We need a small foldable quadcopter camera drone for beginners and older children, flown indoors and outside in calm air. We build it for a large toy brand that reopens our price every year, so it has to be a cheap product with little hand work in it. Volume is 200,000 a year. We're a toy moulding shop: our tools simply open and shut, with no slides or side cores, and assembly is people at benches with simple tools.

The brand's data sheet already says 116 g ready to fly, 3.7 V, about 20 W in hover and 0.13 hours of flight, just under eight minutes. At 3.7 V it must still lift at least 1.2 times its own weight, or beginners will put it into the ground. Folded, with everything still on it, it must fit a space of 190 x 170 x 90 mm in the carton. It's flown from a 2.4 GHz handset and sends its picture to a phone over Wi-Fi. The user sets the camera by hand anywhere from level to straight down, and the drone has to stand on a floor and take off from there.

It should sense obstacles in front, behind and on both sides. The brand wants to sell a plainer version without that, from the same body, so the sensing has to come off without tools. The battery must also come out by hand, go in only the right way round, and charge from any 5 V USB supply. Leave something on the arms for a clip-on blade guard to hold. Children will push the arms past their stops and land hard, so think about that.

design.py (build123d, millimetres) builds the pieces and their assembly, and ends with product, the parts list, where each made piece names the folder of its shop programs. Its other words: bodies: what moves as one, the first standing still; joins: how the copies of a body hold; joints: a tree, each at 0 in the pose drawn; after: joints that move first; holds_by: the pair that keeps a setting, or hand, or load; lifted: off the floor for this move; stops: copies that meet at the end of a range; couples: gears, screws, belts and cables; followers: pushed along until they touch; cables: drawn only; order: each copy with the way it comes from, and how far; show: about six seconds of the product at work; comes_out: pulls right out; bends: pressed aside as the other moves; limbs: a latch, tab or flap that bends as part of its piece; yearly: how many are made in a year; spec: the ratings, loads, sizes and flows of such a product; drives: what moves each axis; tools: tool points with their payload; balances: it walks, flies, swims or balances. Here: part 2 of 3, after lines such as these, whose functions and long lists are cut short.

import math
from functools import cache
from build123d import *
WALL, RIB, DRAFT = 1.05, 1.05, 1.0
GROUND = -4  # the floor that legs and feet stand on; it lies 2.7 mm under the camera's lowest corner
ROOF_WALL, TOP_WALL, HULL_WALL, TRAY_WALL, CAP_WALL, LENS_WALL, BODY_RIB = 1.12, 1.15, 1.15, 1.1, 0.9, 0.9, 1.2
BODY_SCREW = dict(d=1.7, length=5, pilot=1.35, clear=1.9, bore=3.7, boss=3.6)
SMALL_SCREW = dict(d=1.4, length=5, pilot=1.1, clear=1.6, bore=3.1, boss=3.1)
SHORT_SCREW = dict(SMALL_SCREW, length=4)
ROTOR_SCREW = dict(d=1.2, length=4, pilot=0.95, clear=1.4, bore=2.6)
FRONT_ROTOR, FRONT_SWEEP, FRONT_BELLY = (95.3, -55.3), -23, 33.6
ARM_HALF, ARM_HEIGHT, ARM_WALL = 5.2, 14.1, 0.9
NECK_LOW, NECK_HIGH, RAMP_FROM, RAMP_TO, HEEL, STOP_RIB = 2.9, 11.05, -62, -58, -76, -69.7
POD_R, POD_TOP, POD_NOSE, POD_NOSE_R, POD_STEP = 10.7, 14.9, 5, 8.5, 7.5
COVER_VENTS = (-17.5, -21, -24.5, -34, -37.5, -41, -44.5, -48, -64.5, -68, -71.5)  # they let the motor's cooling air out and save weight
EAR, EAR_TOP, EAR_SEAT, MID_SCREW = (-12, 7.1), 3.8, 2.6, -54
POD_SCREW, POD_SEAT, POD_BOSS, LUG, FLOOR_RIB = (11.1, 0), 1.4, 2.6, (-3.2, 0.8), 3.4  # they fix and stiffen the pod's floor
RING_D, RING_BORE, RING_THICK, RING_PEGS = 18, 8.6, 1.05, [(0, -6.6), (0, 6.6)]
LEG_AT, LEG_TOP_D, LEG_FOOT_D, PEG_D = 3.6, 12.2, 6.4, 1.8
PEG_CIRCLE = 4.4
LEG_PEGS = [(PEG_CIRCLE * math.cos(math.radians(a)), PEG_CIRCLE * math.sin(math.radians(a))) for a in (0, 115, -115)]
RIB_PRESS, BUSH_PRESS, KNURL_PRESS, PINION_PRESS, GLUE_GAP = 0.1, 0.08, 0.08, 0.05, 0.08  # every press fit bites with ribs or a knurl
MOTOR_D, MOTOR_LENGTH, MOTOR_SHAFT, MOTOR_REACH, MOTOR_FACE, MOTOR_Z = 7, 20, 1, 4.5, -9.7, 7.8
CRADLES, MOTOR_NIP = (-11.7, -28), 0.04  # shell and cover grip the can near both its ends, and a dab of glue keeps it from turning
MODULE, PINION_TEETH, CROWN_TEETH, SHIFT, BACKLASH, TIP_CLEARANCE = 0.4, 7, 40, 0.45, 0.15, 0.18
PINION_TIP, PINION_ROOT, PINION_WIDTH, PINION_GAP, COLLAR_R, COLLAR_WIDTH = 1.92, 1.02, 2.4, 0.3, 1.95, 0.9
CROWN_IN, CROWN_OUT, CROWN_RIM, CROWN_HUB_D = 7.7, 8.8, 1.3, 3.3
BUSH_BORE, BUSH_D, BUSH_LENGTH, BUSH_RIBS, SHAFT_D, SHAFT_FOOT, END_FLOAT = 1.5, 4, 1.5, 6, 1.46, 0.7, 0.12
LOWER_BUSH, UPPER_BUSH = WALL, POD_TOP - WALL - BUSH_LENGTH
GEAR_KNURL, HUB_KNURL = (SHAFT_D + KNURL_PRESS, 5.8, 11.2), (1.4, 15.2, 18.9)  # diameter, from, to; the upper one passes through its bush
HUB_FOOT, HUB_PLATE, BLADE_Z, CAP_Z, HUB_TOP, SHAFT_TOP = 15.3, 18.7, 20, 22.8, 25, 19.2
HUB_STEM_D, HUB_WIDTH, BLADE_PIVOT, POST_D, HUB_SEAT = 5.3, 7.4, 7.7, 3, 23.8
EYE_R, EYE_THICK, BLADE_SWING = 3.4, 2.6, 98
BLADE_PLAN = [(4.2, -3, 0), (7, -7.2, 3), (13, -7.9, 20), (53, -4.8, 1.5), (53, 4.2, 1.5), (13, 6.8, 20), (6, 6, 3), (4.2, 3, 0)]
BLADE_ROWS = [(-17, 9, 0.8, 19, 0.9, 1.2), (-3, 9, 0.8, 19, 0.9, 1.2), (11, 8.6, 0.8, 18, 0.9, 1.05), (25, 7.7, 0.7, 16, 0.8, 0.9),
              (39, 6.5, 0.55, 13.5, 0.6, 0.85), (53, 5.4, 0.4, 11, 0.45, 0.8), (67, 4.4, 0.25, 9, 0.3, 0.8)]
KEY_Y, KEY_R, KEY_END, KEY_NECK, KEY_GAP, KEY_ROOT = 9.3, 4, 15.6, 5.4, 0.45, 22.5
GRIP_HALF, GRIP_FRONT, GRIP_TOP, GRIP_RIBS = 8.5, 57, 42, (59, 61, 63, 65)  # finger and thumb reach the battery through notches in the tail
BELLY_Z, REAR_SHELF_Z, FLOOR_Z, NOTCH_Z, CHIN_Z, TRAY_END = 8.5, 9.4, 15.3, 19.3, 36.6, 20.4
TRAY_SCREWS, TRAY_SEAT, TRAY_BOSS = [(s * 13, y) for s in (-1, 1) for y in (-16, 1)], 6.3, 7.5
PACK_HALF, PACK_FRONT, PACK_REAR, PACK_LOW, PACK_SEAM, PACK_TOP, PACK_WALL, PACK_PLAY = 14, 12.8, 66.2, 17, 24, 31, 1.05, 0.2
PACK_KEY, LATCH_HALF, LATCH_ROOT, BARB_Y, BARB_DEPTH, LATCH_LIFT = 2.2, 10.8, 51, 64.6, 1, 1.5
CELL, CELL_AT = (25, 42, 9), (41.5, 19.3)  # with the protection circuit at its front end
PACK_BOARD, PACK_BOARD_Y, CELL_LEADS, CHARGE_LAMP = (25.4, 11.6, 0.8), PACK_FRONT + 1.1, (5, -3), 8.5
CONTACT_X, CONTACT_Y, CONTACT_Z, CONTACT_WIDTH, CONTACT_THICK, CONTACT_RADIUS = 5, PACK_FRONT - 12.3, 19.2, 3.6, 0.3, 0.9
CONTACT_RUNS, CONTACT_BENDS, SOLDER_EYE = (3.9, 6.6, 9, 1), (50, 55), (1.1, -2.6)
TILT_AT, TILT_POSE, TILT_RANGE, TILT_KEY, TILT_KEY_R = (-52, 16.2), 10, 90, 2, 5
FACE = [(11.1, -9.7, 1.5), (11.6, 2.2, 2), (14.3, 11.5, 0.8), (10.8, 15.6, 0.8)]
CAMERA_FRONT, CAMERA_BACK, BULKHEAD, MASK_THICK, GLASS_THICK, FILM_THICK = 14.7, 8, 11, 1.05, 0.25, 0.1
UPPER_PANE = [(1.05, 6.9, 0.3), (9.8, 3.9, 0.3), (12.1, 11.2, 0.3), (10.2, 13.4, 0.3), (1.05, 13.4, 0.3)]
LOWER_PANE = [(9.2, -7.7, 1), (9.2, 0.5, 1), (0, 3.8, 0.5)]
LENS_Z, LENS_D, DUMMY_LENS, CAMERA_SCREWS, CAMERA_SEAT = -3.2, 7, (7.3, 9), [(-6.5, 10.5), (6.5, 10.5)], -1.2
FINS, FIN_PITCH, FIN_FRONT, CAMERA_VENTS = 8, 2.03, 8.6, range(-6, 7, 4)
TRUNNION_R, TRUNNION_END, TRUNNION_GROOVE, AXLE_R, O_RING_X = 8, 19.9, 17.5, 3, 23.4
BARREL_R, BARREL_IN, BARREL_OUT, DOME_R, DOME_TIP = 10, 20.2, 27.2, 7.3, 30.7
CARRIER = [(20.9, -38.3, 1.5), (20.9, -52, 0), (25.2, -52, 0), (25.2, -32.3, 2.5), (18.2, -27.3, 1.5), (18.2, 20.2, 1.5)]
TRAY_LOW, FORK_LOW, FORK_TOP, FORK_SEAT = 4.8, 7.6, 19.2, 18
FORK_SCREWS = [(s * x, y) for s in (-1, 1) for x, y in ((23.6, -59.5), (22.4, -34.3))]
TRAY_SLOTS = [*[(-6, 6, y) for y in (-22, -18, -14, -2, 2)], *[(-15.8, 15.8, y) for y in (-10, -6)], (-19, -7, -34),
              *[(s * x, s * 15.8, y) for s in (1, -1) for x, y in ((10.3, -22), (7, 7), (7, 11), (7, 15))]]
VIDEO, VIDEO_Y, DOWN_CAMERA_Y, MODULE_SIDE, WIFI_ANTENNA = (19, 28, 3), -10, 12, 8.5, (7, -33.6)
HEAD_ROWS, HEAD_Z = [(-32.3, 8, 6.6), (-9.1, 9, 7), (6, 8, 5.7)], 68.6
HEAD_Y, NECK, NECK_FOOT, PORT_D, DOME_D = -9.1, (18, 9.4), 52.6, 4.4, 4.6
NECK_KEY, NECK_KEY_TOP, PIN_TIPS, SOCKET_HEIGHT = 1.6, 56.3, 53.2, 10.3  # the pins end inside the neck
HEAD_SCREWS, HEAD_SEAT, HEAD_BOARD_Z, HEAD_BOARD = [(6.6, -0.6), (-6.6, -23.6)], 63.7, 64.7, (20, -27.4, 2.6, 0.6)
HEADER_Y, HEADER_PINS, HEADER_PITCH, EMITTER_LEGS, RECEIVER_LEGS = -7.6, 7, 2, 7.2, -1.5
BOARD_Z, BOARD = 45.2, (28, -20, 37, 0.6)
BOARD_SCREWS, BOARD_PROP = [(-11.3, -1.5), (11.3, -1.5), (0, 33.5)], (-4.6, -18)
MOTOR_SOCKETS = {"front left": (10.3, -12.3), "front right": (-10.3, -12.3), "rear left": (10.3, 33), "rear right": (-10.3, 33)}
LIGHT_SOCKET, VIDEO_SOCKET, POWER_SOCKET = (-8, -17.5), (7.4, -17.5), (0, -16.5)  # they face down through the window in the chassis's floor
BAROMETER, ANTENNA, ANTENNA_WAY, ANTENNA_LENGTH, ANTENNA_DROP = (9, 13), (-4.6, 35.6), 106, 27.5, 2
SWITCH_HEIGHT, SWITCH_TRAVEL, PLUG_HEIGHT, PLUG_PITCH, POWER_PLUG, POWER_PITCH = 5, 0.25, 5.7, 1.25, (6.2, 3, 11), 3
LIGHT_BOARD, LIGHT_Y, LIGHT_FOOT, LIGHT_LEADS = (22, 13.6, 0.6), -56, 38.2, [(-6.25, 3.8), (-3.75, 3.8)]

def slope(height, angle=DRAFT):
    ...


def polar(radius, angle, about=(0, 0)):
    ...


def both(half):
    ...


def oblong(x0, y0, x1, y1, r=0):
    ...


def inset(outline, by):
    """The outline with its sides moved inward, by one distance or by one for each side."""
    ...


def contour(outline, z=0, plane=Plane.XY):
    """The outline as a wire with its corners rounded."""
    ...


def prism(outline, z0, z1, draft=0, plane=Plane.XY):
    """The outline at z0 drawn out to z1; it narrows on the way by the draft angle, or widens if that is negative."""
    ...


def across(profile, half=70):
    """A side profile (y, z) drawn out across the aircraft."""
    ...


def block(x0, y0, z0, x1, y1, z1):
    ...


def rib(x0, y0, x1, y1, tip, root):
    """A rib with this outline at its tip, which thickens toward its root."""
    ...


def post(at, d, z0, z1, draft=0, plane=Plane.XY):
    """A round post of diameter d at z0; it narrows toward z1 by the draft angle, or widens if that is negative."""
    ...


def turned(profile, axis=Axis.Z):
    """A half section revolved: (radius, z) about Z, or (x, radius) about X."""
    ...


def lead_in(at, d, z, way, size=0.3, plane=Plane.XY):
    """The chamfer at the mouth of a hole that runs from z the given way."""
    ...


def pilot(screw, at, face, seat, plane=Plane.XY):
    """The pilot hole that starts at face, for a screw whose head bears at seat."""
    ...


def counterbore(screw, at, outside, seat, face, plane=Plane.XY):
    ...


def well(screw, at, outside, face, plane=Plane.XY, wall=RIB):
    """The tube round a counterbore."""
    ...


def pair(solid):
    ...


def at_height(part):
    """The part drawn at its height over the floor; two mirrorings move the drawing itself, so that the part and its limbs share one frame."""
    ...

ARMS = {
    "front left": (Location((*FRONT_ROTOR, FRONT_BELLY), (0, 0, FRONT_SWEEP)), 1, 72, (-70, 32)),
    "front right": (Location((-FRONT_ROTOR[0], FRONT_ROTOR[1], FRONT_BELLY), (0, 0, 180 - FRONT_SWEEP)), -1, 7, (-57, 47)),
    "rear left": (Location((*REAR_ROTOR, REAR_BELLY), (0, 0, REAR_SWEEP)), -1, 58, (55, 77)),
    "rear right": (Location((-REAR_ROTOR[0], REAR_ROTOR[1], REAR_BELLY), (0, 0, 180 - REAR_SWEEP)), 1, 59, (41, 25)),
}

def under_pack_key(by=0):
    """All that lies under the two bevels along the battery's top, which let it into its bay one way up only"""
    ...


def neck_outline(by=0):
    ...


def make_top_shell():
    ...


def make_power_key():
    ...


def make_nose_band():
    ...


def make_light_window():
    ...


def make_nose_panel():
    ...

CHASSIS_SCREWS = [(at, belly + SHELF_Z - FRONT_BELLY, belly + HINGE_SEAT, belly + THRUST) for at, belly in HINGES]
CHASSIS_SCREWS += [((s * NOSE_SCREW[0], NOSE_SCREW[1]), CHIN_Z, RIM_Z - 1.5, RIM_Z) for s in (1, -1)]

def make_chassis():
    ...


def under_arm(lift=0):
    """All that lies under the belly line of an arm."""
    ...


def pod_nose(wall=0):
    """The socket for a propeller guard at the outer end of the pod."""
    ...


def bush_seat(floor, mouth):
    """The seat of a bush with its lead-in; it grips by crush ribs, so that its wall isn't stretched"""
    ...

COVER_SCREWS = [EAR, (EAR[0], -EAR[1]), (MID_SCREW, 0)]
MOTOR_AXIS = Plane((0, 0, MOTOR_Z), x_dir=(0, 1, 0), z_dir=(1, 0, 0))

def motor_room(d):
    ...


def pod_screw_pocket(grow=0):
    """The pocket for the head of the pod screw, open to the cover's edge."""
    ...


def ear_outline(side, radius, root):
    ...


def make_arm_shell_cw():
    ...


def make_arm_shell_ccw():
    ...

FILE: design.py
def make_arm_cover():
    fit = ARM_WALL + 0.12
    with BuildPart() as cover:
        add([block(HEEL + 1.6, fit - ARM_HALF, 0, -5, ARM_HALF - fit, 6), post((0, 0), 2 * (POD_R - fit), 0, 6), prism(pod_nose(fit), 0, 6)])
        add(post((0, 0), 2 * POD_R, 0, 6) & block(LUG[0], -12, 0, LUG[1], 12, 6))  # the shell's rim stands on these lugs
        add(under_arm(WALL), mode=Mode.INTERSECT)
        add(under_arm(), mode=Mode.SUBTRACT)
        add([prism(ear_outline(s, 2.6, 3.3), 0, EAR_TOP, DRAFT) - post((0, 0), 2 * POD_R + 0.5, -1, 5) for s in (1, -1)])
        add([prism(oblong(LUG[0] + 0.5, s * 7.8, LUG[1] - 0.5, s * 9.2), 0.3, -1.4, 8) for s in (1, -1)])
        # screw wells, the seat of the lower bush, the sockets of a leg and the ribs that tie them to the ears
        add([well(SMALL_SCREW, (MID_SCREW, 0), 0.3, EAR_TOP), well(SHORT_SCREW, POD_SCREW, 0.3, POD_BOSS) & prism(pod_nose(fit + 0.02), 0, 6)])
        add([post((0, 0), BUSH_D + 2 * WALL + 0.1, LOWER_BUSH + BUSH_LENGTH, 0.3, -DRAFT), *[post((LEG_AT + x, y), PEG_D + 2 * RIB, POD_BOSS, 0.3, -DRAFT) for x, y in LEG_PEGS]])
        add([rib(EAR[0] - 1, s * 2.75, LEG_AT + LEG_PEGS[1][0] - 1, s * (2.75 + RIB), FLOOR_RIB, 0.3) for s in (1, -1)])
        # the saddles that press the motor into the shell's cradles, and its stops at both ends
        back = MOTOR_FACE - MOTOR_LENGTH - 0.1
        add([rib(x - RIB / 2, -half, x + RIB / 2, half, MOTOR_Z - 2.6, 0.3) - Pos(0, 0, MOTOR_NIP) * motor_room(MOTOR_D) for x, half in zip(CRADLES, (3.4, 2.9))])
        add([rib(x, -half, x + RIB, half, MOTOR_Z - 2.4, 0.3) for x, half in ((MOTOR_FACE + 0.1, 3.1), (back - RIB, 1.5))])
        holes = [s for at in COVER_SCREWS for s in counterbore(SMALL_SCREW, at, 0, EAR_SEAT, EAR_TOP)]
        holes += [pod_screw_pocket(), post(POD_SCREW, SHORT_SCREW["clear"], 0, POD_BOSS + 0.1), post((0, 0), SHAFT_D + 0.6, -1, LOWER_BUSH + 0.1)]
        holes += [*bush_seat(LOWER_BUSH, LOWER_BUSH + BUSH_LENGTH), *[post((LEG_AT + x, y), PEG_D, -1, 4) for x, y in LEG_PEGS]]
        holes += [prism(oblong(x - 1.2, -2.9, x + 1.2, 2.9, 0.8), -1, 5) for x in COVER_VENTS] + [post((-5.8, 0), 4, -1, 2)]
        add(holes, mode=Mode.SUBTRACT)
    return cover.part


def make_leg():
    top, foot, sole = LEG_TOP_D / 2, LEG_FOOT_D / 2, GROUND - FRONT_BELLY
    with BuildPart() as leg:
        add(turned([(0, sole), (foot, sole, 0.5), (top, 0), (top - ARM_WALL, 0), (foot - ARM_WALL + 0.08, WALL + sole), (0, WALL + sole)]))
        skin = turned([(0, sole), (foot - 0.4, sole), (top - 0.4, 0), (0, 0)])
        for x, y in LEG_PEGS:
            add(rib(PEG_CIRCLE - 0.4, -0.55, top, 0.55, 0, -14).rotate(Axis.Z, math.degrees(math.atan2(y, x))) & skin)
            add([post((x, y), PEG_D - GLUE_GAP, 0, 2.3), post((x, y), PEG_D - GLUE_GAP, 2.3, POD_BOSS, 45), post((x, y), PEG_D - GLUE_GAP, 0, -22, -0.6) & skin])
    return leg.part


def make_pod_ring():
    with BuildPart() as ring:
        add(turned([(RING_BORE / 2, 0), (RING_D / 2, 0), (RING_D / 2 - 0.05, RING_THICK, 0.4), (RING_BORE / 2 + 0.05, RING_THICK, 0.3)]))
        add([post(at, PEG_D - GLUE_GAP, 0.2, -1.6) for at in RING_PEGS])
    return ring.part


def involute(angle):
    return math.tan(angle) - angle


PITCH_R, PRESSURE = MODULE * PINION_TEETH / 2, math.radians(20)
BASE_R = PITCH_R * math.cos(PRESSURE)
TOOTH_TIP, TOOTH_ROOT = MOTOR_Z + PINION_ROOT + TIP_CLEARANCE, MOTOR_Z + PINION_TIP + TIP_CLEARANCE


def half_tooth(radius):
    """Half the angle of a pinion tooth at this radius."""
    thick = MODULE * (math.pi / 2 + 2 * SHIFT * math.tan(PRESSURE))
    return thick / (2 * PITCH_R) + involute(PRESSURE) - involute(math.acos(min(BASE_R / radius, 1)))


def make_pinion():
    """A plain collar at the free end ties the teeth together and takes the gate."""
    flank = [(r, math.degrees(half_tooth(r))) for r in (BASE_R, (BASE_R + PINION_TIP) / 2, PINION_TIP)]
    step = 360 / PINION_TEETH
    with BuildPart() as pinion:
        with BuildSketch():
            with BuildLine():
                for k in range(PINION_TEETH):
                    a, foot = k * step, flank[0][1]
                    Line(polar(PINION_ROOT, a - foot), polar(BASE_R, a - foot))
                    ThreePointArc(*[polar(r, a - half) for r, half in flank])
                    Line(polar(PINION_TIP, a - flank[2][1]), polar(PINION_TIP, a + flank[2][1]))
                    ThreePointArc(*[polar(r, a + half) for r, half in flank[::-1]])
                    Polyline(polar(BASE_R, a + foot), polar(PINION_ROOT, a + foot), polar(PINION_ROOT, a + step - foot))
            make_face()
        extrude(amount=PINION_WIDTH)
        add(post((0, 0), 2 * COLLAR_R, PINION_WIDTH, PINION_WIDTH + COLLAR_WIDTH))
        Hole((MOTOR_SHAFT - PINION_PRESS) / 2)
    return pinion.part


def crown_tooth(radius):
    """The section of a crown tooth: the rack that meshes with the pinion at this radius."""
    rolling = radius * PINION_TEETH / CROWN_TEETH
    lean = math.tan(math.acos(BASE_R / rolling))
    half = math.pi * radius / CROWN_TEETH - rolling * half_tooth(rolling) - BACKLASH / 2
    at = lambda z: half + lean * (z - MOTOR_Z - rolling)
    return contour(both([(at(TOOTH_TIP), TOOTH_TIP), (at(TOOTH_ROOT + 0.05), TOOTH_ROOT + 0.05)]), radius, Plane.YZ)


def make_crown_gear():
    """The teeth face down, so that tooth force and lift both hold the hub against the upper bush, which sets the mesh: 0.72 deep, contact ratio 1.2."""
    hub, bore, high = CROWN_HUB_D / 2, (GEAR_KNURL[0] - KNURL_PRESS) / 2, UPPER_BUSH - 0.03
    low, back = LOWER_BUSH + BUSH_LENGTH + END_FLOAT, TOOTH_ROOT + CROWN_RIM
    with BuildPart() as gear:
        add(turned([(bore, low), (hub - 0.15, low), (hub, back - RIB), (CROWN_IN - 0.1, back - RIB), (CROWN_IN - 0.05, TOOTH_ROOT), (CROWN_OUT + 0.05, TOOTH_ROOT),
                    (CROWN_OUT + 0.1, back), (hub, back), (hub - 0.05, high), (bore, high)]))
        with PolarLocations(0, CROWN_TEETH):
            add(Solid.make_loft([crown_tooth(CROWN_IN), crown_tooth(CROWN_OUT)], ruled=True))
        add([post(polar(4.9, 72 * k), 4.7, TOOTH_TIP, high) for k in range(5)], mode=Mode.SUBTRACT)
    return gear.part


def shaft_profile(journal):
    """Half the rotor shaft, with journals of this diameter; the knurls are drawn smooth, over their crests"""
    r, (gear, z0, z1), (hub, z2, z3) = journal / 2, GEAR_KNURL, HUB_KNURL
    collar = [(r, z0 - 0.2), (gear / 2, z0), (gear / 2, z1), (r, z1 + 0.2)] if journal < gear else []
    return [(0, SHAFT_FOOT), (0.5, SHAFT_FOOT), (r, SHAFT_FOOT + 0.3), *collar, (r, z2 - 0.3), (hub / 2, z2), (hub / 2, z3), (0.5, SHAFT_TOP), (0, SHAFT_TOP)]


def make_rotor_shaft():
    with BuildPart() as shaft:
        add(turned(shaft_profile(SHAFT_D)))
    return shaft.part


def make_bush():
    with BuildPart() as bush:
        Cylinder(BUSH_D / 2, BUSH_LENGTH, align=(Align.CENTER, Align.CENTER, Align.MIN))
        Hole(BUSH_BORE / 2)
    return bush.part


def make_motor_can():
    with BuildPart() as can:
        add(turned([(0, -MOTOR_LENGTH), (MOTOR_D / 2, -MOTOR_LENGTH, 0.3), (MOTOR_D / 2, 0, 0.4), (MOTOR_SHAFT / 2 + 0.03, 0), (MOTOR_SHAFT / 2 + 0.03, 2 - MOTOR_LENGTH), (0, 2 - MOTOR_LENGTH)]))
    return can.part


def make_motor_shaft():
    with BuildPart() as shaft:
        add(post((0, 0), MOTOR_SHAFT, 2.05 - MOTOR_LENGTH, MOTOR_REACH))
    return shaft.part


# ---------------------------------------------------------------- rotors

PIVOTS = [(BLADE_PIVOT, 0), (-BLADE_PIVOT, 0)]


def make_hub():
    with BuildPart() as hub:
        with BuildSketch(Plane.XY.offset(HUB_PLATE)):
            SlotCenterToCenter(2 * BLADE_PIVOT, HUB_WIDTH)
        extrude(amount=BLADE_Z - 0.05 - HUB_PLATE)
        fillet(hub.faces().sort_by(Axis.Z)[0].edges(), 0.5)
        add(post((0, 0), HUB_STEM_D, HUB_PLATE + 0.1, HUB_FOOT, DRAFT))
        add([post(at, POST_D, BLADE_Z - 0.1, CAP_Z) for at in PIVOTS] + [post((0, 0), 4, BLADE_Z - 0.1, CAP_Z)])
        add([block(s * 1.7, -3.4, BLADE_Z - 0.1, s * 2.9, 3.4, CAP_Z) for s in (1, -1)])
        add([post(at, ROTOR_SCREW["pilot"], HUB_PLATE - 0.1, CAP_Z + 1) for at in (*PIVOTS, (0, 0))], mode=Mode.SUBTRACT)
        add([post((0, 0), HUB_KNURL[0] - KNURL_PRESS, HUB_FOOT - 1, SHAFT_TOP), lead_in((0, 0), HUB_KNURL[0] - KNURL_PRESS, HUB_FOOT, 1)], mode=Mode.SUBTRACT)
    return hub.part


def make_hub_plate():
    with BuildPart() as plate:
        with BuildSketch(Plane.XY.offset(CAP_Z)):
            SlotCenterToCenter(2 * BLADE_PIVOT, HUB_WIDTH)
        extrude(amount=HUB_TOP - CAP_Z)
        fillet(plate.faces().sort_by(Axis.Z)[-1].edges(), 0.4)
        with BuildSketch(Plane.XY.offset(HUB_TOP)):
            SlotCenterToCenter(2 * BLADE_PIVOT, HUB_WIDTH - 1.8)
            Rectangle(2 * BLADE_PIVOT, 1.4, mode=Mode.SUBTRACT)
            with Locations(*PIVOTS, (0, 0)):
                Circle(2.05, mode=Mode.SUBTRACT)
            with Locations(*PIVOTS):
                with PolarLocations(2.5, 3, 0):
                    Rectangle(1.4, 0.9, mode=Mode.SUBTRACT)
            mirror(about=Plane.YZ, mode=Mode.INTERSECT)
        extrude(amount=-1.1, mode=Mode.SUBTRACT)
        add([s for at in (*PIVOTS, (0, 0)) for s in counterbore(ROTOR_SCREW, at, HUB_TOP, HUB_SEAT, CAP_Z)], mode=Mode.SUBTRACT)
    return plate.part


def blade_section(row, side):
    """Three points across the blade: its upper face (side 1), middle (0) or lower face (-1)."""
    station, half, z, pitch, camber, thick = row
    rise = slope(half, pitch)
    return [Vector(station, -half, z - rise + side * 0.38), Vector(station, 0, z + camber + side * thick / 2), Vector(station, half, z + rise + side * 0.39)]


@cache
def make_blade_ccw():
    sections = []
    for row in BLADE_ROWS:
        upper, lower = blade_section(row, 1), blade_section(row, -1)[::-1]
        sections.append(Wire([Edge.make_three_point_arc(*upper), Edge.make_line(upper[2], lower[0]), Edge.make_three_point_arc(*lower), Edge.make_line(lower[2], upper[0])]))
    with BuildPart() as blade:
        add(Solid.make_loft(sections) & prism(BLADE_PLAN, -5, 8))
        with BuildSketch():
            SlotCenterPoint((4, 0), (8, 0), 2 * EYE_R)
        extrude(amount=EYE_THICK)
        with BuildSketch(Plane.XY.offset(EYE_THICK - 0.7)):
            SlotCenterPoint((7.2, -0.3), (8.2, -0.3), 4.2)
        extrude(amount=3, taper=-8, mode=Mode.SUBTRACT)
        add(post((0, 0), POST_D + 0.3, -1, 4), mode=Mode.SUBTRACT)
    return blade.part


def make_blade_cw():
    with BuildPart() as blade:
        add(make_blade_ccw())
        mirror(about=Plane.XZ, mode=Mode.REPLACE)
    return blade.part


# ---------------------------------------------------------------- camera and its carrier

AHEAD = Plane.XZ  # its z runs along -y, the way the camera looks


def camera_form(way, wall=0):
    """The front (way 1) or back (-1) of the camera pod, wall under its skin."""
    depth = CAMERA_FRONT if way > 0 else CAMERA_BACK
    return prism(inset(both(FACE), wall - slope(CAMERA_FRONT) - slope(1)), -way, way * (depth if not wall else BULKHEAD - wall if way > 0 else depth - wall), DRAFT, AHEAD)

def trunnions(wall=0):
    """The grooved trunnions and their axles: the left one carries the friction ring, the right one the cable."""
    g, r, end = TRUNNION_GROOVE, TRUNNION_R, TRUNNION_END
    if wall:
        return pair(turned([(9, 0), (9, r - wall), (g - 1.4, r - wall), (g - 0.7, r - wall * 1.3), (end - wall - 0.45, r - wall * 1.3), (end - wall, 0)], Axis.X))
    drum = [(10.5, 0), (10.5, r), (g - 0.35, r), (g - 0.2, r - 0.4), (g + 0.2, r - 0.4), (g + 0.35, r), (end - 0.3, r, 0.4), (end, AXLE_R)]
    groove = [(O_RING_X - 1, AXLE_R), (O_RING_X - 0.9, 2.5), (O_RING_X + 0.9, 2.5), (O_RING_X + 1, AXLE_R), (25.1, AXLE_R), (25.4, AXLE_R - 0.3), (25.5, 0)]
    return [turned(drum + groove, Axis.X), turned(drum + [(21.9, AXLE_R), (22.2, AXLE_R - 0.3), (22.3, 0)], Axis.X).mirror(Plane.YZ)]


def cable_way():
    return post((0, 0), 3.2, -24, 24.2, plane=Plane.YZ)


def camera_half(way, wall):
    with BuildPart() as half:
        add([camera_form(way), *trunnions()])
        add([camera_form(way, wall), *trunnions(wall), cable_way(), block(-40, 0, -30, 40, way * 20, 30)], mode=Mode.SUBTRACT)
    return half.solid()


def fins(way, length):
    """The ribs along the top of the pod, styled as cooling fins."""
    top = FACE[-1][1] + slope(CAMERA_FRONT)
    places = [(k - (FINS - 1) / 2) * FIN_PITCH for k in range(FINS)]
    ends = across([(0, 0), (0, top + 1), (-way * (length - 1.2), top + 1), (-way * (length + 0.8), top - 1), (-way * (length + 0.8), 0)])
    return [prism(oblong(x - RIB / 2, top - 0.6, x + RIB / 2, top + 0.55, 0.4), 0, way * length, 0.6, AHEAD) & ends for x in places]


def face_outline(by):
    return inset(both(FACE), by)


def make_camera_front():
    ledge = CAMERA_FRONT - GLASS_THICK - MASK_THICK
    with BuildPart() as front:
        add([camera_half(1, LENS_WALL), *fins(1, FIN_FRONT)])
        fillet(front.faces().sort_by(Axis.Y)[0].edges(), 0.4)
        add([prism(face_outline(0.9), ledge, CAMERA_FRONT + 1, plane=AHEAD), prism(face_outline(1.5), BULKHEAD, CAMERA_FRONT, -DRAFT, AHEAD)], mode=Mode.SUBTRACT)
        # two dummy lenses
        for side in (1, -1):
            rings = [(0, 0.7), (0.8, 0.55), (1, 0.2), (1.5, 0.2), (1.6, 0.6), (2.3, 0.6), (2.4, 0.2), (2.9, 0.2), (3, 1), (3.7, 1), (3.8, -0.2), (0, -0.2)]
            add(Plane(AHEAD.from_local_coords((side * DUMMY_LENS[0], DUMMY_LENS[1], BULKHEAD)), x_dir=(1, 0, 0), z_dir=AHEAD.z_dir) * turned(rings))
        add(post((0, LENS_Z), LENS_D + 2 * RIB + 0.1, BULKHEAD - 0.2, BULKHEAD + 1, DRAFT, AHEAD))
        # screw bosses, the seat of the camera module and the keys that limit the tilt
        add([post(at, SMALL_SCREW["boss"], 0, BULKHEAD - 0.5, -0.6, AHEAD) for at in CAMERA_SCREWS])
        seat = oblong(-MODULE_SIDE / 2, LENS_Z - MODULE_SIDE / 2, MODULE_SIDE / 2, LENS_Z + MODULE_SIDE / 2)
        add(prism(inset(seat, -0.1 - RIB), BULKHEAD - 3, BULKHEAD - 0.5, plane=AHEAD) - prism(inset(seat, -0.1), 0, BULKHEAD - LENS_WALL, plane=AHEAD))
        add(pair(block(TRUNNION_END - 0.5, -TILT_KEY, 1.8, BARREL_IN + 1.4, 0, TILT_KEY_R)))
        add([post((0, LENS_Z), LENS_D + 0.1, 5, CAMERA_FRONT - 2, plane=AHEAD), *[pilot(SMALL_SCREW, at, 0, CAMERA_SEAT, AHEAD) for at in CAMERA_SCREWS]], mode=Mode.SUBTRACT)
    return front.part


def make_camera_back():
    with BuildPart() as back:
        add([camera_half(-1, WALL), *fins(-1, 5)])
        add([well(SMALL_SCREW, at, 0.5 - CAMERA_BACK, 0, AHEAD) for at in CAMERA_SCREWS])
        add([s for at in CAMERA_SCREWS for s in counterbore(SMALL_SCREW, at, -CAMERA_BACK, CAMERA_SEAT, 0, AHEAD)], mode=Mode.SUBTRACT)
        add([prism(oblong(-9, z - 1.35, 9, z + 1.35, 1), -9, -6, plane=AHEAD) for z in CAMERA_VENTS] + [prism(oblong(-2.4, 8.8, 2.4, 13.2, 1), -9, -6, plane=AHEAD)], mode=Mode.SUBTRACT)
    return back.part


def make_camera_face():
    with BuildPart() as mask:
        add(prism(face_outline(1), 0, MASK_THICK))
        add([*pair(prism(UPPER_PANE, -1, 2)), prism(both(LOWER_PANE), -1, 2)], mode=Mode.SUBTRACT)
    return mask.part


def make_lens_cover():
    with BuildPart() as cover:
        add(prism(face_outline(1), 0, GLASS_THICK))
    return cover.part


TAB_FROM, TAB_WAY, TAB_WIDTH, TAB_LENGTH, TAB_GRIP = (9.4, 8.4), 45, 8, 13.8, 7.5
STRIP_OUTLINE, TAB_OUTLINE = oblong(0, -TAB_WIDTH / 2, TAB_LENGTH - TAB_GRIP + 3, TAB_WIDTH / 2, 0.5), oblong(TAB_LENGTH - TAB_GRIP, -TAB_WIDTH / 2, TAB_LENGTH, TAB_WIDTH / 2, 0.5)


def make_film_strip():
    with BuildPart() as strip:
        add(prism(STRIP_OUTLINE, 0, FILM_THICK))
    return strip.part


def make_pull_tab():
    with BuildPart() as tab:
        add(prism(TAB_OUTLINE, 0, FILM_THICK))
    return tab.part


def make_camera_module():
    with BuildPart() as module:
        add(block(-MODULE_SIDE / 2, -MODULE_SIDE / 2, -3.4, MODULE_SIDE / 2, MODULE_SIDE / 2, 0))
        add(turned([(0, 0), (LENS_D / 2, 0), (LENS_D / 2, 1.6, 0.3), (2, 1.6), (1.4, 1.1), (0, 1.35)]))
    return module.part


TILT_AXIS = Location((0, *TILT_AT))
FORK_SEAM = TILT_AT[1]


def barrel_form(wall):
    section = [(BARREL_IN, 0), (BARREL_IN + 0.4, BARREL_R, 0.7), (BARREL_OUT - 0.15, BARREL_R, 0.7), (BARREL_OUT, DOME_R), (DOME_TIP - 0.5, DOME_R - 1, 3.7), (DOME_TIP, 0)]
    if wall:
        section = [(x, y if k not in (0, 5) else 0, r) for k, (x, y, r) in enumerate(inset(section[::-1], wall)[::-1])]
    return pair(TILT_AXIS * turned(section, Axis.X))


@cache
def carrier_form(wall=0):
    """Tray, fork and barrels as one body, wall under its skin."""
    plan = inset(both(CARRIER), wall)
    side = [(-70, FORK_LOW), (-29.5, FORK_LOW), (-27, TRAY_LOW), (40, TRAY_LOW), (40, FORK_TOP), (-70, FORK_TOP)]
    with BuildPart() as form:
        add(Solid.make_loft([contour(inset(plan, slope(FORK_SEAM - 3)), 3), contour(plan, FORK_SEAM), contour(inset(plan, slope(21 - FORK_SEAM)), 21)], ruled=True))
        add(across(inset(side, wall)), mode=Mode.INTERSECT)
        add(barrel_form(wall))
    return form.solid()


def over_tray():
    return across([(-90, FORK_SEAM), (-22.45, FORK_SEAM), (-22.1, FLOOR_Z), (50, FLOOR_Z), (50, 50), (-90, 50)])


def under_cap():
    return across([(-90, -10), (-90, FORK_SEAM), (-22.5, FORK_SEAM), (-23.9, 20.2), (50, 20.2), (50, -10)])


def axle_seats():
    """The bores of the axles, and the seat that squeezes the friction ring"""
    return [TILT_AXIS * post((0, 0), 2 * AXLE_R + 0.25, -22, 22, plane=Plane.YZ), TILT_AXIS * post((0, 0), 7.5, O_RING_X - 1.1, O_RING_X + 1.1, plane=Plane.YZ)]


def key_ways():
    """The notches in which the camera's keys swing; their ends are the stops at level and straight down"""
    (y, z), r = TILT_AT, math.hypot(TILT_KEY, TILT_KEY_R) + 0.2
    return pair(prism([(y, z - TILT_KEY), (y, z + r), (y - r, z + r, r - 0.2), (y - r - 0.05, z - TILT_KEY)], BARREL_IN - 1, BARREL_IN + 1.7, plane=Plane.YZ))


def ring_web(root):
    return rib(O_RING_X - 0.7, TILT_AT[0] - 7, O_RING_X + 0.7, TILT_AT[0] + 4.9, FORK_SEAM, root) & carrier_form(TRAY_WALL / 2)


def tray_notch():
    """The tray's rear wall is left out where the chassis covers it"""
    return prism(oblong(-15.5, 18.2, 15.5, 22), BELLY_Z + 1, FLOOR_Z + 1, -DRAFT)


def make_camera_tray():
    with BuildPart() as tray:
        add(carrier_form())
        add([carrier_form(TRAY_WALL), over_tray()], mode=Mode.SUBTRACT)
        # bosses, the seats of the video module and the downward camera, and slots that cool and lighten
        inside = [post(at, SMALL_SCREW["boss"], FORK_SEAM, 4, -0.6) for at in FORK_SCREWS] + [well(SMALL_SCREW, at, TRAY_LOW, TRAY_BOSS, wall=TRAY_WALL) for at in TRAY_SCREWS]
        seat = oblong(-MODULE_SIDE / 2, DOWN_CAMERA_Y - MODULE_SIDE / 2, MODULE_SIDE / 2, DOWN_CAMERA_Y + MODULE_SIDE / 2)
        inside += [prism(inset(seat, -0.1 - HULL_WALL), TRAY_LOW, TRAY_LOW + 3) - prism(inset(seat, -0.1), TRAY_LOW + 1.7, 12)]
        x, y = FORK_SCREWS[-1]
        inside += pair(block(x - 0.8, y - 1.2, 4, x + 4, y + 4, FORK_SEAM))
        inside += [s for y in (-12, 8) for s in pair(block(6.5, VIDEO_Y + y, TRAY_LOW, 8.5, VIDEO_Y + y + 4, TRAY_LOW + 1.8))]
        add([ring_web(4), *[solid & carrier_form(TRAY_WALL / 2) for solid in inside]])
        holes = [pilot(SMALL_SCREW, at, FORK_SEAM, FORK_SEAT) for at in FORK_SCREWS] + [s for at in TRAY_SCREWS for s in counterbore(SMALL_SCREW, at, TRAY_LOW, TRAY_SEAT, TRAY_BOSS)]
        holes += [post((0, DOWN_CAMERA_Y), LENS_D + 0.2, 3, 9), tray_notch(), *[prism(oblong(x0, y - 1.3, x1, y + 1.3, 1), 3, FORK_LOW + 2) for x0, x1, y in TRAY_SLOTS]]
        add([*holes, *axle_seats(), *key_ways()], mode=Mode.SUBTRACT)
    return tray.part


def make_fork_cap():
    with BuildPart() as cap:
        add(carrier_form())
        add([carrier_form(CAP_WALL), under_cap(), prism(oblong(-15.5, -30, 15.5, -15, 1.5), FORK_SEAM, 22)], mode=Mode.SUBTRACT)
        add([ring_web(28), *[well(SMALL_SCREW, at, 28, FORK_SEAM) & carrier_form(TRAY_WALL / 2) for at in FORK_SCREWS]])
        add([*[s for at in FORK_SCREWS for s in counterbore(SMALL_SCREW, at, 27, FORK_SEAT, FORK_SEAM)], *axle_seats(), *key_ways()], mode=Mode.SUBTRACT)
    return cap.part


def make_friction_ring():
    with BuildPart() as ring:
        Torus(3.25, 0.75)
    return ring.part


def make_video_module():
    width, length, height = VIDEO
    with BuildPart() as module:
        add([block(-width / 2, -length / 2, 0, width / 2, length / 2, 0.8), block(-7, -6, 0.8, 7, 8, height)])
        add([block(-4, -length / 2 + 0.5, 0.8, 4, -length / 2 + 4, 2.2), block(-4, length / 2 - 4, 0.8, 4, length / 2 - 0.5, 2.2)])
    return module.part


# ---------------------------------------------------------------- obstacle head

@cache
def head_form(wall=0):
    (y0, *front), middle, (y1, *rear) = HEAD_ROWS
    rows = [(y0 - 0.3, front[0], front[1] - 0.9), (y0 + 0.7, *front), middle, (y1 - 0.7, *rear), (y1 + 0.3, rear[0], rear[1] - 0.9)] if not wall else HEAD_ROWS
    with BuildPart() as form:
        for y, flat, radius in rows:
            with BuildSketch(Plane.XZ.offset(-y)):
                with Locations((0, HEAD_Z)):
                    SlotCenterToCenter(2 * flat, 2 * (radius - wall))
        loft(ruled=True)
        ends = [(y0 + slope(9), HEAD_Z - 9), (y1 - slope(9), HEAD_Z - 9), (y1, HEAD_Z), (y1 - slope(9), HEAD_Z + 9), (y0 + slope(9), HEAD_Z + 9), (y0, HEAD_Z)]
        add(across(inset(ends, wall)), mode=Mode.INTERSECT)
    return form.solid()


# Each port's mouth, with its z axis looking out
PORTS = [Plane((x, y, HEAD_Z), x_dir=(-way[1], way[0], 0), z_dir=(*way, 0)) for x, y, way in (
    (0, HEAD_ROWS[0][0], (0, -1)), (sum(HEAD_ROWS[1][1:]), HEAD_Y, (1, 0)), (0, HEAD_ROWS[2][0], (0, 1)), (-sum(HEAD_ROWS[1][1:]), HEAD_Y, (-1, 0)))]


def port_holes():
    return [post((0, 0), PORT_D, -2.5, 1, plane=port) for port in PORTS]


def head_half(way):
    with BuildPart() as half:
        add([head_form(), *[post((0, 0), PORT_D + 1.5, -0.8, proud, plane=port) for port, proud in zip(PORTS, (0.25, -0.15) * 2)]])
        if way < 0:
            add(prism(neck_outline(-slope(3)), 63, NECK_FOOT, DRAFT))
        add([head_form(WALL if way > 0 else ARM_WALL), block(-30, -50, HEAD_Z, 30, 20, HEAD_Z - way * 30), *port_holes()], mode=Mode.SUBTRACT)
    return half.solid()


def neck_keyway():
    return prism(oblong(-NECK_KEY / 2 - 0.15, HEAD_Y - NECK[1], NECK_KEY / 2 + 0.15, HEAD_Y - NECK[1] / 2 + 1.6), NECK_KEY_TOP + 0.3, NECK_FOOT - 1, -3)


def make_head_base():
    with BuildPart() as base:
        add(head_half(-1))
        add([prism(neck_outline(ARM_WALL - slope(4)), 64, NECK_FOOT - 1, DRAFT), neck_keyway()], mode=Mode.SUBTRACT)
        add([well(SMALL_SCREW, at, 60, HEAD_BOARD_Z) & head_form(WALL / 2) for at in HEAD_SCREWS])
        add([s for at in HEAD_SCREWS for s in counterbore(SMALL_SCREW, at, 61, HEAD_SEAT, HEAD_BOARD_Z)], mode=Mode.SUBTRACT)
    return base.part


def make_head_lid():
    face = HEAD_BOARD_Z + HEAD_BOARD[3]
    with BuildPart() as lid:
        add(head_half(1))
        add([post(at, SMALL_SCREW["boss"], face, 78, -0.6) & head_form(WALL / 2) for at in HEAD_SCREWS])
        add([post((0, HEAD_Y), DOME_D + 0.15, 72, 78), *[pilot(SMALL_SCREW, at, face, HEAD_SEAT) for at in HEAD_SCREWS]], mode=Mode.SUBTRACT)
    return lid.part


def make_head_board():
    width, y0, y1, thick = HEAD_BOARD
    with BuildPart() as board:
        add(prism(oblong(-width / 2, y0, width / 2, y1, 1), 0, thick))
        add([post(at, 1.7, -1, 2) for at in HEAD_SCREWS], mode=Mode.SUBTRACT)
    return board.part


def make_emitter():
    """A 3 mm infrared diode in its black sleeve, with its legs bent down to the board."""
    drop, r = HEAD_Z - HEAD_BOARD_Z - HEAD_BOARD[3], PORT_D / 2 - 0.03
    with BuildPart() as emitter:
        add(turned([(0, -5.4), (r, -5.4), (r, 0), (1.6, 0), (1.6, -1.6), (1.5, -1.6), (1.5, 0.1, 1.4), (0, 0.1)]))
        for x in (-1.27, 1.27):
            add([block(x - 0.25, -0.25, -EMITTER_LEGS, x + 0.25, 0.25, -5.3), block(x - 0.25, -drop, -EMITTER_LEGS - 0.25, x + 0.25, 0.25, -EMITTER_LEGS + 0.25)])
    return emitter.part


def make_receiver():
    top = 78.6 - HEAD_BOARD_Z - HEAD_BOARD[3]
    with BuildPart() as receiver:
        add(turned([(0, top - 6.5), (DOME_D / 2, top - 6.5), (DOME_D / 2, top, DOME_D / 2 - 0.1), (0, top)]))
        add([block(x - 0.2, RECEIVER_LEGS - 0.2, 0, x + 0.2, RECEIVER_LEGS + 0.2, top - 6.4) for x in (-1.27, 0, 1.27)])
    return receiver.part


HEADER_X = [(k - (HEADER_PINS - 1) / 2) * HEADER_PITCH for k in range(HEADER_PINS)]


def make_head_plug():
    """A 2 mm pitch pin header with long pins."""
    with BuildPart() as plug:
        add(block(-HEADER_PINS * HEADER_PITCH / 2, -1, -2, HEADER_PINS * HEADER_PITCH / 2, 1, 0))
        add([block(x - 0.25, -0.25, PIN_TIPS - HEAD_BOARD_Z, x + 0.25, 0.25, -1) for x in HEADER_X])
    return plug.part


def make_head_socket():
    """A raised socket strip that reaches up into the neck."""
    with BuildPart() as socket:
        add(block(-HEADER_PINS * HEADER_PITCH / 2 - 0.2, -1.2, 0, HEADER_PINS * HEADER_PITCH / 2 + 0.2, 1.2, SOCKET_HEIGHT))
        add([block(x - 0.3, -0.3, SOCKET_HEIGHT - 3.5, x + 0.3, 0.3, SOCKET_HEIGHT + 1) for x in HEADER_X], mode=Mode.SUBTRACT)
    return socket.part


# ---------------------------------------------------------------- battery

def pack_form(way, wall=0):
    """The upper (way 1) or lower (-1) half of the battery case, wall under its skin."""
    plan = inset(oblong(-PACK_HALF, PACK_FRONT, PACK_HALF, PACK_REAR, 1.4), wall - slope(1))
    with BuildPart() as form:
        add(prism(plan, PACK_SEAM - way, PACK_TOP - wall if way > 0 else PACK_LOW + wall, DRAFT))
        if not wall:
            chamfer(form.faces().sort_by(Axis.Z)[-1 if way > 0 else 0].edges(), 0.4)
        add(under_pack_key(wall), mode=Mode.INTERSECT)
    return form.solid()


def pack_notches(way):
    """Open at the seam: the micro USB port, the windows for the contacts, the cell leads' joints and the socket's legs, and the gap for the latch."""
    back = PACK_BOARD_Y + PACK_BOARD[2]
    notches = [prism(oblong(12, back - 0.3, 16, back + 3.2), PACK_SEAM + way * 4.2, PACK_SEAM - way, -DRAFT)]
    notches += pair(prism(oblong(CONTACT_X - 2.3, PACK_FRONT - 2, CONTACT_X + 2.3, PACK_FRONT + 1.8), PACK_SEAM + (5.4 if way > 0 else -4.9), PACK_SEAM - way, -DRAFT))
    notches += [prism(oblong(CONTACT_X, PACK_FRONT - 2, 12.3, PACK_FRONT + 1.6), PACK_SEAM + way * 4.3, PACK_SEAM - way, -DRAFT)]
    return notches if way > 0 else [*notches, prism(oblong(-LATCH_HALF - 1, PACK_REAR - 2.2, LATCH_HALF + 1, 72), PACK_LOW + PACK_WALL, PACK_SEAM + 1, -DRAFT)]


def pack_half(way):
    inner = PACK_TOP - PACK_WALL if way > 0 else PACK_LOW + PACK_WALL
    back = PACK_BOARD_Y + PACK_BOARD[2] + 0.1
    with BuildPart() as half:
        add(pack_form(way))
        add([pack_form(way, PACK_WALL), block(-20, 0, PACK_SEAM, 20, 80, PACK_SEAM - way * 5), *pack_notches(way)], mode=Mode.SUBTRACT)
        add(block(-9, back, inner + way * 0.3, 7, back + RIB, inner - way * 1))
    return half.solid()


def line_up_tabs(y, tip, root):
    inner = PACK_HALF - PACK_WALL - 0.15
    return pair(rib(inner - 1.4, y, inner, y + RIB, tip, root))


def grip_ribs(z, way):
    return [prism(oblong(1.5 - GRIP_HALF, y - 0.55, GRIP_HALF - 1.5, y + 0.55), z - way * 0.1, z + way * 0.45, 25) for y in GRIP_RIBS]


def make_battery_lid():
    with BuildPart() as lid:
        add([pack_half(1), *[tab & under_pack_key(0.5) for tab in line_up_tabs(62.9, PACK_SEAM - 2.6, PACK_TOP - 0.5)], *grip_ribs(PACK_TOP, 1)])
        add(post((-CHARGE_LAMP, PACK_BOARD_Y + 3.2), 1.6, PACK_TOP - 2, PACK_TOP + 1), mode=Mode.SUBTRACT)  # the charge lamp shines through it
    return lid.part


def make_battery_case():
    floor = PACK_LOW + PACK_WALL
    with BuildPart() as case:
        add(pack_half(-1))
        add(pair(block(LATCH_HALF + 1, LATCH_ROOT, PACK_LOW - 1, LATCH_HALF, 72, floor + 0.1)), mode=Mode.SUBTRACT)
        # the latch: two barbs with their lead-in, between them the ribs that a thumb presses up, and the wall that stops it under the lid
        barb = [(BARB_Y - 2.6, PACK_LOW + 0.1), (BARB_Y - 0.4, PACK_LOW - BARB_DEPTH), (BARB_Y, PACK_LOW - BARB_DEPTH), (BARB_Y, PACK_LOW + 0.1)]
        add([*pair(prism(barb, GRIP_HALF, LATCH_HALF, plane=Plane.YZ)), *grip_ribs(PACK_LOW, -1)])
        add(prism(oblong(-LATCH_HALF, PACK_REAR - 1.25, LATCH_HALF, PACK_REAR - 0.1), floor - 0.1, PACK_SEAM - LATCH_LIFT, DRAFT))
        # ribs under the cell
        add([block(-9, CELL_AT[0] + y - RIB / 2, floor - 0.3, 9, CELL_AT[0] + y + RIB / 2, CELL_AT[1]) for y in (-13, 7.5)])
        add(line_up_tabs(PACK_FRONT + 5.8, PACK_SEAM + 1.5, floor - 0.3))
    return at_height(case.part)


def make_cell():
    with BuildPart() as cell:
        Box(*CELL, align=(Align.CENTER, Align.CENTER, Align.MIN))
        fillet(cell.edges().filter_by(Axis.Y), 2)
    return cell.part


PAD_OUTLINE, PAD_THICK = oblong(-7.5, -12, 7.5, 12, 2), 2.5


def make_cell_pad():
    with BuildPart() as pad:
        add(prism(PAD_OUTLINE, 0, PAD_THICK))
    return pad.part


def make_battery_board():
    width, height, thick = PACK_BOARD
    with BuildPart() as board:
        add(prism(both([(width / 2, -height / 2, 0.6), (width / 2, height / 2 - 1.5, 0), (width / 2 - 1.5, height / 2, 0)]), 0, thick))
    return board.part


def make_usb_socket():
    """A micro USB socket; its mouth lies in the side of the battery's case."""
    with BuildPart() as socket:
        add(block(-2.75, -3.75, 0, 2.75, 3.75, 2.6))
        add(block(-4, -3.4, 0.35, 2, 3.4, 2.25), mode=Mode.SUBTRACT)
        add(block(-2, -1.8, 1.1, 2.2, 1.8, 1.7))
    return socket.part


def make_charger():
    with BuildPart() as charger:
        add([block(-2.45, -1.95, 0, 2.45, 1.95, 1.6), *[block(x - 0.2, -3, 0, x + 0.2, 3, 0.25) for x in (-1.905, -0.635, 0.635, 1.905)]])
    return charger.part


def make_charge_lamp():
    with BuildPart() as lamp:
        add(block(-1.5, -1, 0, 1.5, 1, 2.8))
    return lamp.part


def make_contact():
    """A leaf on a long foot, which springs with it; the latched battery bends it back by about 1 mm, so it presses with 1.6 N."""
    tail, foot, leaf, lip = CONTACT_RUNS
    point, heading = Vector(-tail, 0), 0
    with BuildPart() as contact:
        for run, bend in zip((tail + foot, leaf, lip), (*CONTACT_BENDS, 0)):
            along = Vector(*polar(1, heading))
            up = Vector(-along.Y, along.X)
            end = point + along * run
            add(across([tuple(p)[:2] for p in (point, end, end + up * CONTACT_THICK, point + up * CONTACT_THICK)], CONTACT_WIDTH / 2))
            if bend:
                centre = end + up * (CONTACT_RADIUS + CONTACT_THICK)
                section = Face(Wire.make_polygon([(s * CONTACT_WIDTH / 2, p.X, p.Y) for s, p in ((-1, end), (1, end), (1, end + up * CONTACT_THICK), (-1, end + up * CONTACT_THICK))]))
                add(Solid.revolve(section, bend, Axis((0, centre.X, centre.Y), (1, 0, 0))))
                point, heading = centre + Vector(*polar(CONTACT_RADIUS + CONTACT_THICK, heading + bend - 90)), heading + bend
        add([post((0, 0), SHORT_SCREW["clear"], -1, 1), post((0, SOLDER_EYE[1]), SOLDER_EYE[0], -1, 1)], mode=Mode.SUBTRACT)
    return contact.part


# ---------------------------------------------------------------- boards and small bought parts

def make_flight_board():
    width, y0, y1, thick = BOARD
    with BuildPart() as board:
        add(prism(oblong(-width / 2, y0, width / 2, y1, 1.5), 0, thick))
        add([post(at, 1.7, -1, 2) for at in BOARD_SCREWS], mode=Mode.SUBTRACT)
    return board.part


def make_light_board():
    width, height, thick = LIGHT_BOARD
    with BuildPart() as board:
        add(prism(oblong(-width / 2, 0, width / 2, height, 1), 0, thick))
    return board.part


def make_connector(ways):
    """A PicoBlade header with its plug in it, the two drawn as one"""
    half = (ways - 1) * PLUG_PITCH / 2 + 1.5
    with BuildPart() as connector:
        add([block(-half, -1.6, 0, half, 1.6, 4.2), block(0.5 - half, -1.1, 4.2, half - 0.5, 1.1, PLUG_HEIGHT), block(-0.5, 1, 4.2, 0.5, 1.6, PLUG_HEIGHT)])
    return connector.part


def make_motor_connector():
    """A Micro-Lock Plus header with its latching plug in it, the two drawn as one"""
    with BuildPart() as connector:
        add([block(-3.2, -2.1, 0, 3.2, 2.1, 4.2), block(-2.1, -1.3, 4.2, 2.1, 1.1, PLUG_HEIGHT), block(-1.2, 1, 4.2, 1.2, 2.1, PLUG_HEIGHT)])
    return connector.part


def make_power_connector():
    """An upright BT2.0 header with its plug in it, the two drawn as one"""
    width, depth, height = POWER_PLUG
    with BuildPart() as connector:
        add(prism(both([(width / 2, -depth / 2, 0), (width / 2, depth / 2, 1)]), 0, height))
    return connector.part


SHIELD_OUTLINE, SHIELD_THICK = oblong(-3.8, -3.8, 3.8, 3.8, 1), 5


def make_barometer_pad():
    """Open-cell foam that keeps draught and light off the pressure sensor."""
    with BuildPart() as pad:
        add(prism(SHIELD_OUTLINE, 0, SHIELD_THICK))
    return pad.part


def make_radio_antenna():
    """An insulated wire, a quarter wave long, that runs aft from the board's edge, clear of its copper."""
    with BuildPart() as antenna:
        add([post((0, 0), 0.6, 0, -ANTENNA_DROP - 0.3), post((0, -ANTENNA_DROP), 0.56, 0, ANTENNA_LENGTH, plane=Plane.YZ)])
    return antenna.part


def make_wifi_antenna():
    with BuildPart() as antenna:
        add(prism(oblong(-12, -2.5, 12, 2.5, 0.5), 0, 0.2))
    return antenna.part


def make_switch_body():
    with BuildPart() as body:
        add(block(-2.25, -2.25, 0, 2.25, 2.25, 3))
        add(post((0, 0), 2.5, 1.2, 4), mode=Mode.SUBTRACT)
    return body.part


def make_switch_plunger():
    with BuildPart() as plunger:
        add(post((0, 0), 2.4, 1.2 + SWITCH_TRAVEL, SWITCH_HEIGHT))
    return plunger.part


def make_screw(screw):
    """A pan-head, cross-recessed screw for plastics."""
    d, length = screw["d"], screw["length"]
    head, high = 0.95 * d, 0.83 * d
    with BuildPart() as made:
        add(turned([(0, -length), (0.1 * d, -length), (d / 2, 0.8 * d - length), (d / 2, 0), (head, 0), (head, high, 0.42 * d), (0, high)]))
        add([prism(oblong(-a * d, -b * d, a * d, b * d), 0.35 * high, high + 0.1) for a, b in ((0.5, 0.12), (0.12, 0.5))], mode=Mode.SUBTRACT)
    return made.part


# ---------------------------------------------------------------- places

STAND = Pos(0, 0, -GROUND)  # raises the pieces from where they are drawn, so that legs and feet stand at z = 0; those with limbs are drawn at that height
FLIP = Rot(180, 0, 0)
CAMERA = TILT_AXIS * Rot(TILT_POSE, 0, 0)
MOTOR = Pos(MOTOR_FACE, 0, 0) * MOTOR_AXIS.location
ARM_PLACES = [STAND * arm[0] for arm in ARMS.values()]
ROTORS = {name: Location(place.position, (0, 0, angle)) for name, (place, _, angle, _) in ARMS.items()}
BLADES = {(name, k): ROTORS[name] * Rot(0, 0, 180 * k) * Pos(BLADE_PIVOT, 0, BLADE_Z) * Rot(0, 0, swing) for name, arm in ARMS.items() for k, swing in enumerate(arm[3])}
HEAD_FLOOR, BOARD_TOP = HEAD_BOARD_Z + HEAD_BOARD[3], BOARD_Z + BOARD[3]
PACK_BOARD_BACK = STAND * Plane((0, PACK_BOARD_Y + PACK_BOARD[2], PACK_SEAM), x_dir=(-1, 0, 0), z_dir=(0, 1, 0)).location


def on_face(distance):
    return STAND * CAMERA * AHEAD.offset(distance).location


if __name__ == "__main__":
    shell = {1: make_arm_shell_cw(), -1: make_arm_shell_ccw()}
    blade = {1: make_blade_cw(), -1: make_blade_ccw()}
    cover, leg, ring, bush, gear, pinion, shaft = make_arm_cover(), make_leg(), make_pod_ring(), make_bush(), make_crown_gear(), make_pinion(), make_rotor_shaft()
    can, spindle, hub, plate, module, emitter, contact = make_motor_can(), make_motor_shaft(), make_hub(), make_hub_plate(), make_camera_module(), make_emitter(), make_contact()
    body_screw, small_screw, short_screw, rotor_screw = (make_screw(size) for size in (BODY_SCREW, SMALL_SCREW, SHORT_SCREW, ROTOR_SCREW))
    motor_plug = make_motor_connector()
    tab = Pos(*TAB_FROM) * Rot(0, 0, TAB_WAY)
    assembly = Compound(children=[
        Location() * make_top_shell(),  # Top shell-1
        STAND * make_chassis(),  # Chassis-1
        STAND * make_nose_band(),  # Nose band-1
        STAND * make_light_window(),  # Light window-1
        STAND * make_nose_panel(),  # Nose panel-1
        Location() * make_power_key(),  # Power key-1
        *[STAND * Pos(*at, seat) * FLIP * body_screw for at, _, seat, _ in CHASSIS_SCREWS],  # Body screw
        *[STAND * place * shell[1] for place, hand, _, _ in ARMS.values() if hand == 1],  # Arm shell CW
        *[STAND * place * shell[-1] for place, hand, _, _ in ARMS.values() if hand == -1],  # Arm shell CCW
        *[place * cover for place in ARM_PLACES],  # Arm cover
        *[place * Pos(*at, EAR_SEAT) * FLIP * short_screw for place in ARM_PLACES for at in COVER_SCREWS],  # Arm screw

        *[place * Pos(*POD_SCREW, POD_SEAT) * FLIP * short_screw for place in ARM_PLACES],  # Pod screw
        *[place * Pos(LEG_AT, 0, 0) * leg for place in ARM_PLACES[:2]],  # Leg
        *[place * Pos(0, 0, POD_TOP) * ring for place in ARM_PLACES],  # Pod ring
        *[place * Pos(0, 0, z) * bush for place in ARM_PLACES for z in (UPPER_BUSH, LOWER_BUSH)],  # Bush
        *[place * MOTOR * can for place in ARM_PLACES],  # Motor can
        *[place * MOTOR * spindle for place in ARM_PLACES],  # Motor shaft
        *[place * MOTOR * Pos(0, 0, PINION_GAP) * Rot(0, 0, -90) * pinion for place in ARM_PLACES],  # Pinion
        *[place * gear for place in ARM_PLACES],  # Crown gear
        *[place * shaft for place in ARM_PLACES],  # Rotor shaft
        *[STAND * place * hub for place in ROTORS.values()],  # Hub
        *[STAND * place * plate for place in ROTORS.values()],  # Hub plate
        *[STAND * place * Pos(0, 0, HUB_SEAT) * rotor_screw for place in ROTORS.values()],  # Hub screw
        *[STAND * place * Pos(*at, HUB_SEAT) * rotor_screw for place in ROTORS.values() for at in PIVOTS],  # Pivot screw
        *[STAND * place * blade[1] for (name, _), place in BLADES.items() if ARMS[name][1] == 1],  # Blade CW
        *[STAND * place * blade[-1] for (name, _), place in BLADES.items() if ARMS[name][1] == -1],  # Blade CCW
        STAND * make_camera_tray(),  # Camera tray-1
        STAND * make_fork_cap(),  # Fork cap-1
        *[STAND * Pos(*at, FORK_SEAT) * small_screw for at in FORK_SCREWS],  # Fork screw
        *[STAND * Pos(*at, TRAY_SEAT) * FLIP * short_screw for at in TRAY_SCREWS],  # Tray screw
        STAND * CAMERA * make_camera_front(),  # Camera front-1
        STAND * CAMERA * make_camera_back(),  # Camera back-1
        *[on_face(CAMERA_SEAT) * Pos(*at) * FLIP * short_screw for at in CAMERA_SCREWS],  # Camera screw
        on_face(CAMERA_FRONT - MASK_THICK) * make_camera_face(),  # Camera face-1
        on_face(CAMERA_FRONT - MASK_THICK - GLASS_THICK) * make_lens_cover(),  # Lens cover-1
        on_face(CAMERA_FRONT) * tab * make_film_strip(),  # Film strip-1
        on_face(CAMERA_FRONT + FILM_THICK) * tab * make_pull_tab(),  # Pull tab-1
        on_face(BULKHEAD - LENS_WALL) * Pos(0, LENS_Z) * module,  # Camera module-1
        STAND * Pos(0, DOWN_CAMERA_Y, TRAY_LOW + 1.7) * FLIP * module,  # Camera module-2
        STAND * CAMERA * Pos(O_RING_X, 0, 0) * Rot(0, 90, 0) * make_friction_ring(),  # Friction ring-1
        STAND * Pos(0, VIDEO_Y, TRAY_LOW + 1.8) * make_video_module(),  # Video module-1
        STAND * Pos(*WIFI_ANTENNA, FORK_LOW + TRAY_WALL) * make_wifi_antenna(),  # Video antenna-1
        STAND * make_head_base(),  # Head base-1
        STAND * make_head_lid(),  # Head lid-1
        STAND * Pos(0, 0, HEAD_BOARD_Z) * make_head_board(),  # Head board-1
        *[STAND * port.location * emitter for port in PORTS],  # Emitter
        STAND * Pos(0, HEAD_Y, HEAD_FLOOR) * make_receiver(),  # Receiver-1
        STAND * Pos(0, HEADER_Y, HEAD_BOARD_Z) * make_head_plug(),  # Head plug-1
        *[STAND * Pos(*at, HEAD_SEAT) * FLIP * short_screw for at in HEAD_SCREWS],  # Head screw
        STAND * Pos(0, 0, BOARD_Z) * make_flight_board(),  # Flight board-1
        *[STAND * Pos(*at, BOARD_Z) * FLIP * short_screw for at in BOARD_SCREWS],  # Board screw
        STAND * Pos(0, HEADER_Y, BOARD_TOP) * make_head_socket(),  # Head socket-1
        STAND * Pos(0, KEY_Y, BOARD_TOP) * make_switch_body(),  # Switch body-1
        STAND * Pos(0, KEY_Y, BOARD_TOP) * make_switch_plunger(),  # Switch plunger-1
        *[STAND * Pos(*at, BOARD_Z) * FLIP * motor_plug for at in MOTOR_SOCKETS.values()],  # Motor connector
        STAND * Pos(*LIGHT_SOCKET, BOARD_Z) * FLIP * make_connector(2),  # Light connector-1
        STAND * Pos(*VIDEO_SOCKET, BOARD_Z) * FLIP * make_connector(4),  # Video connector-1
        STAND * Pos(*POWER_SOCKET, BOARD_Z) * FLIP * make_power_connector(),  # Power connector-1
        STAND * Pos(*BAROMETER, BOARD_TOP) * make_barometer_pad(),  # Barometer pad-1
        STAND * Pos(*ANTENNA, BOARD_Z) * Rot(0, 0, ANTENNA_WAY) * make_radio_antenna(),  # Radio antenna-1
        STAND * Pos(0, LIGHT_Y, LIGHT_FOOT) * AHEAD.location * make_light_board(),  # Light board-1
        *[STAND * Pos(s * CONTACT_X, CONTACT_Y, CONTACT_Z) * contact for s in (1, -1)],  # Contact
        *[STAND * Pos(s * CONTACT_X, CONTACT_Y, CONTACT_Z + CONTACT_THICK) * short_screw for s in (1, -1)],  # Contact screw
        Location() * make_battery_case(),  # Battery case-1
        STAND * make_battery_lid(),  # Battery lid-1
        STAND * Pos(0, *CELL_AT) * make_cell(),  # Cell-1
        STAND * Pos(0, CELL_AT[0], CELL_AT[1] + CELL[2]) * make_cell_pad(),  # Cell pad-1
        STAND * Plane((0, PACK_BOARD_Y, PACK_SEAM), x_dir=(-1, 0, 0), z_dir=(0, 1, 0)).location * make_battery_board(),  # Battery board-1
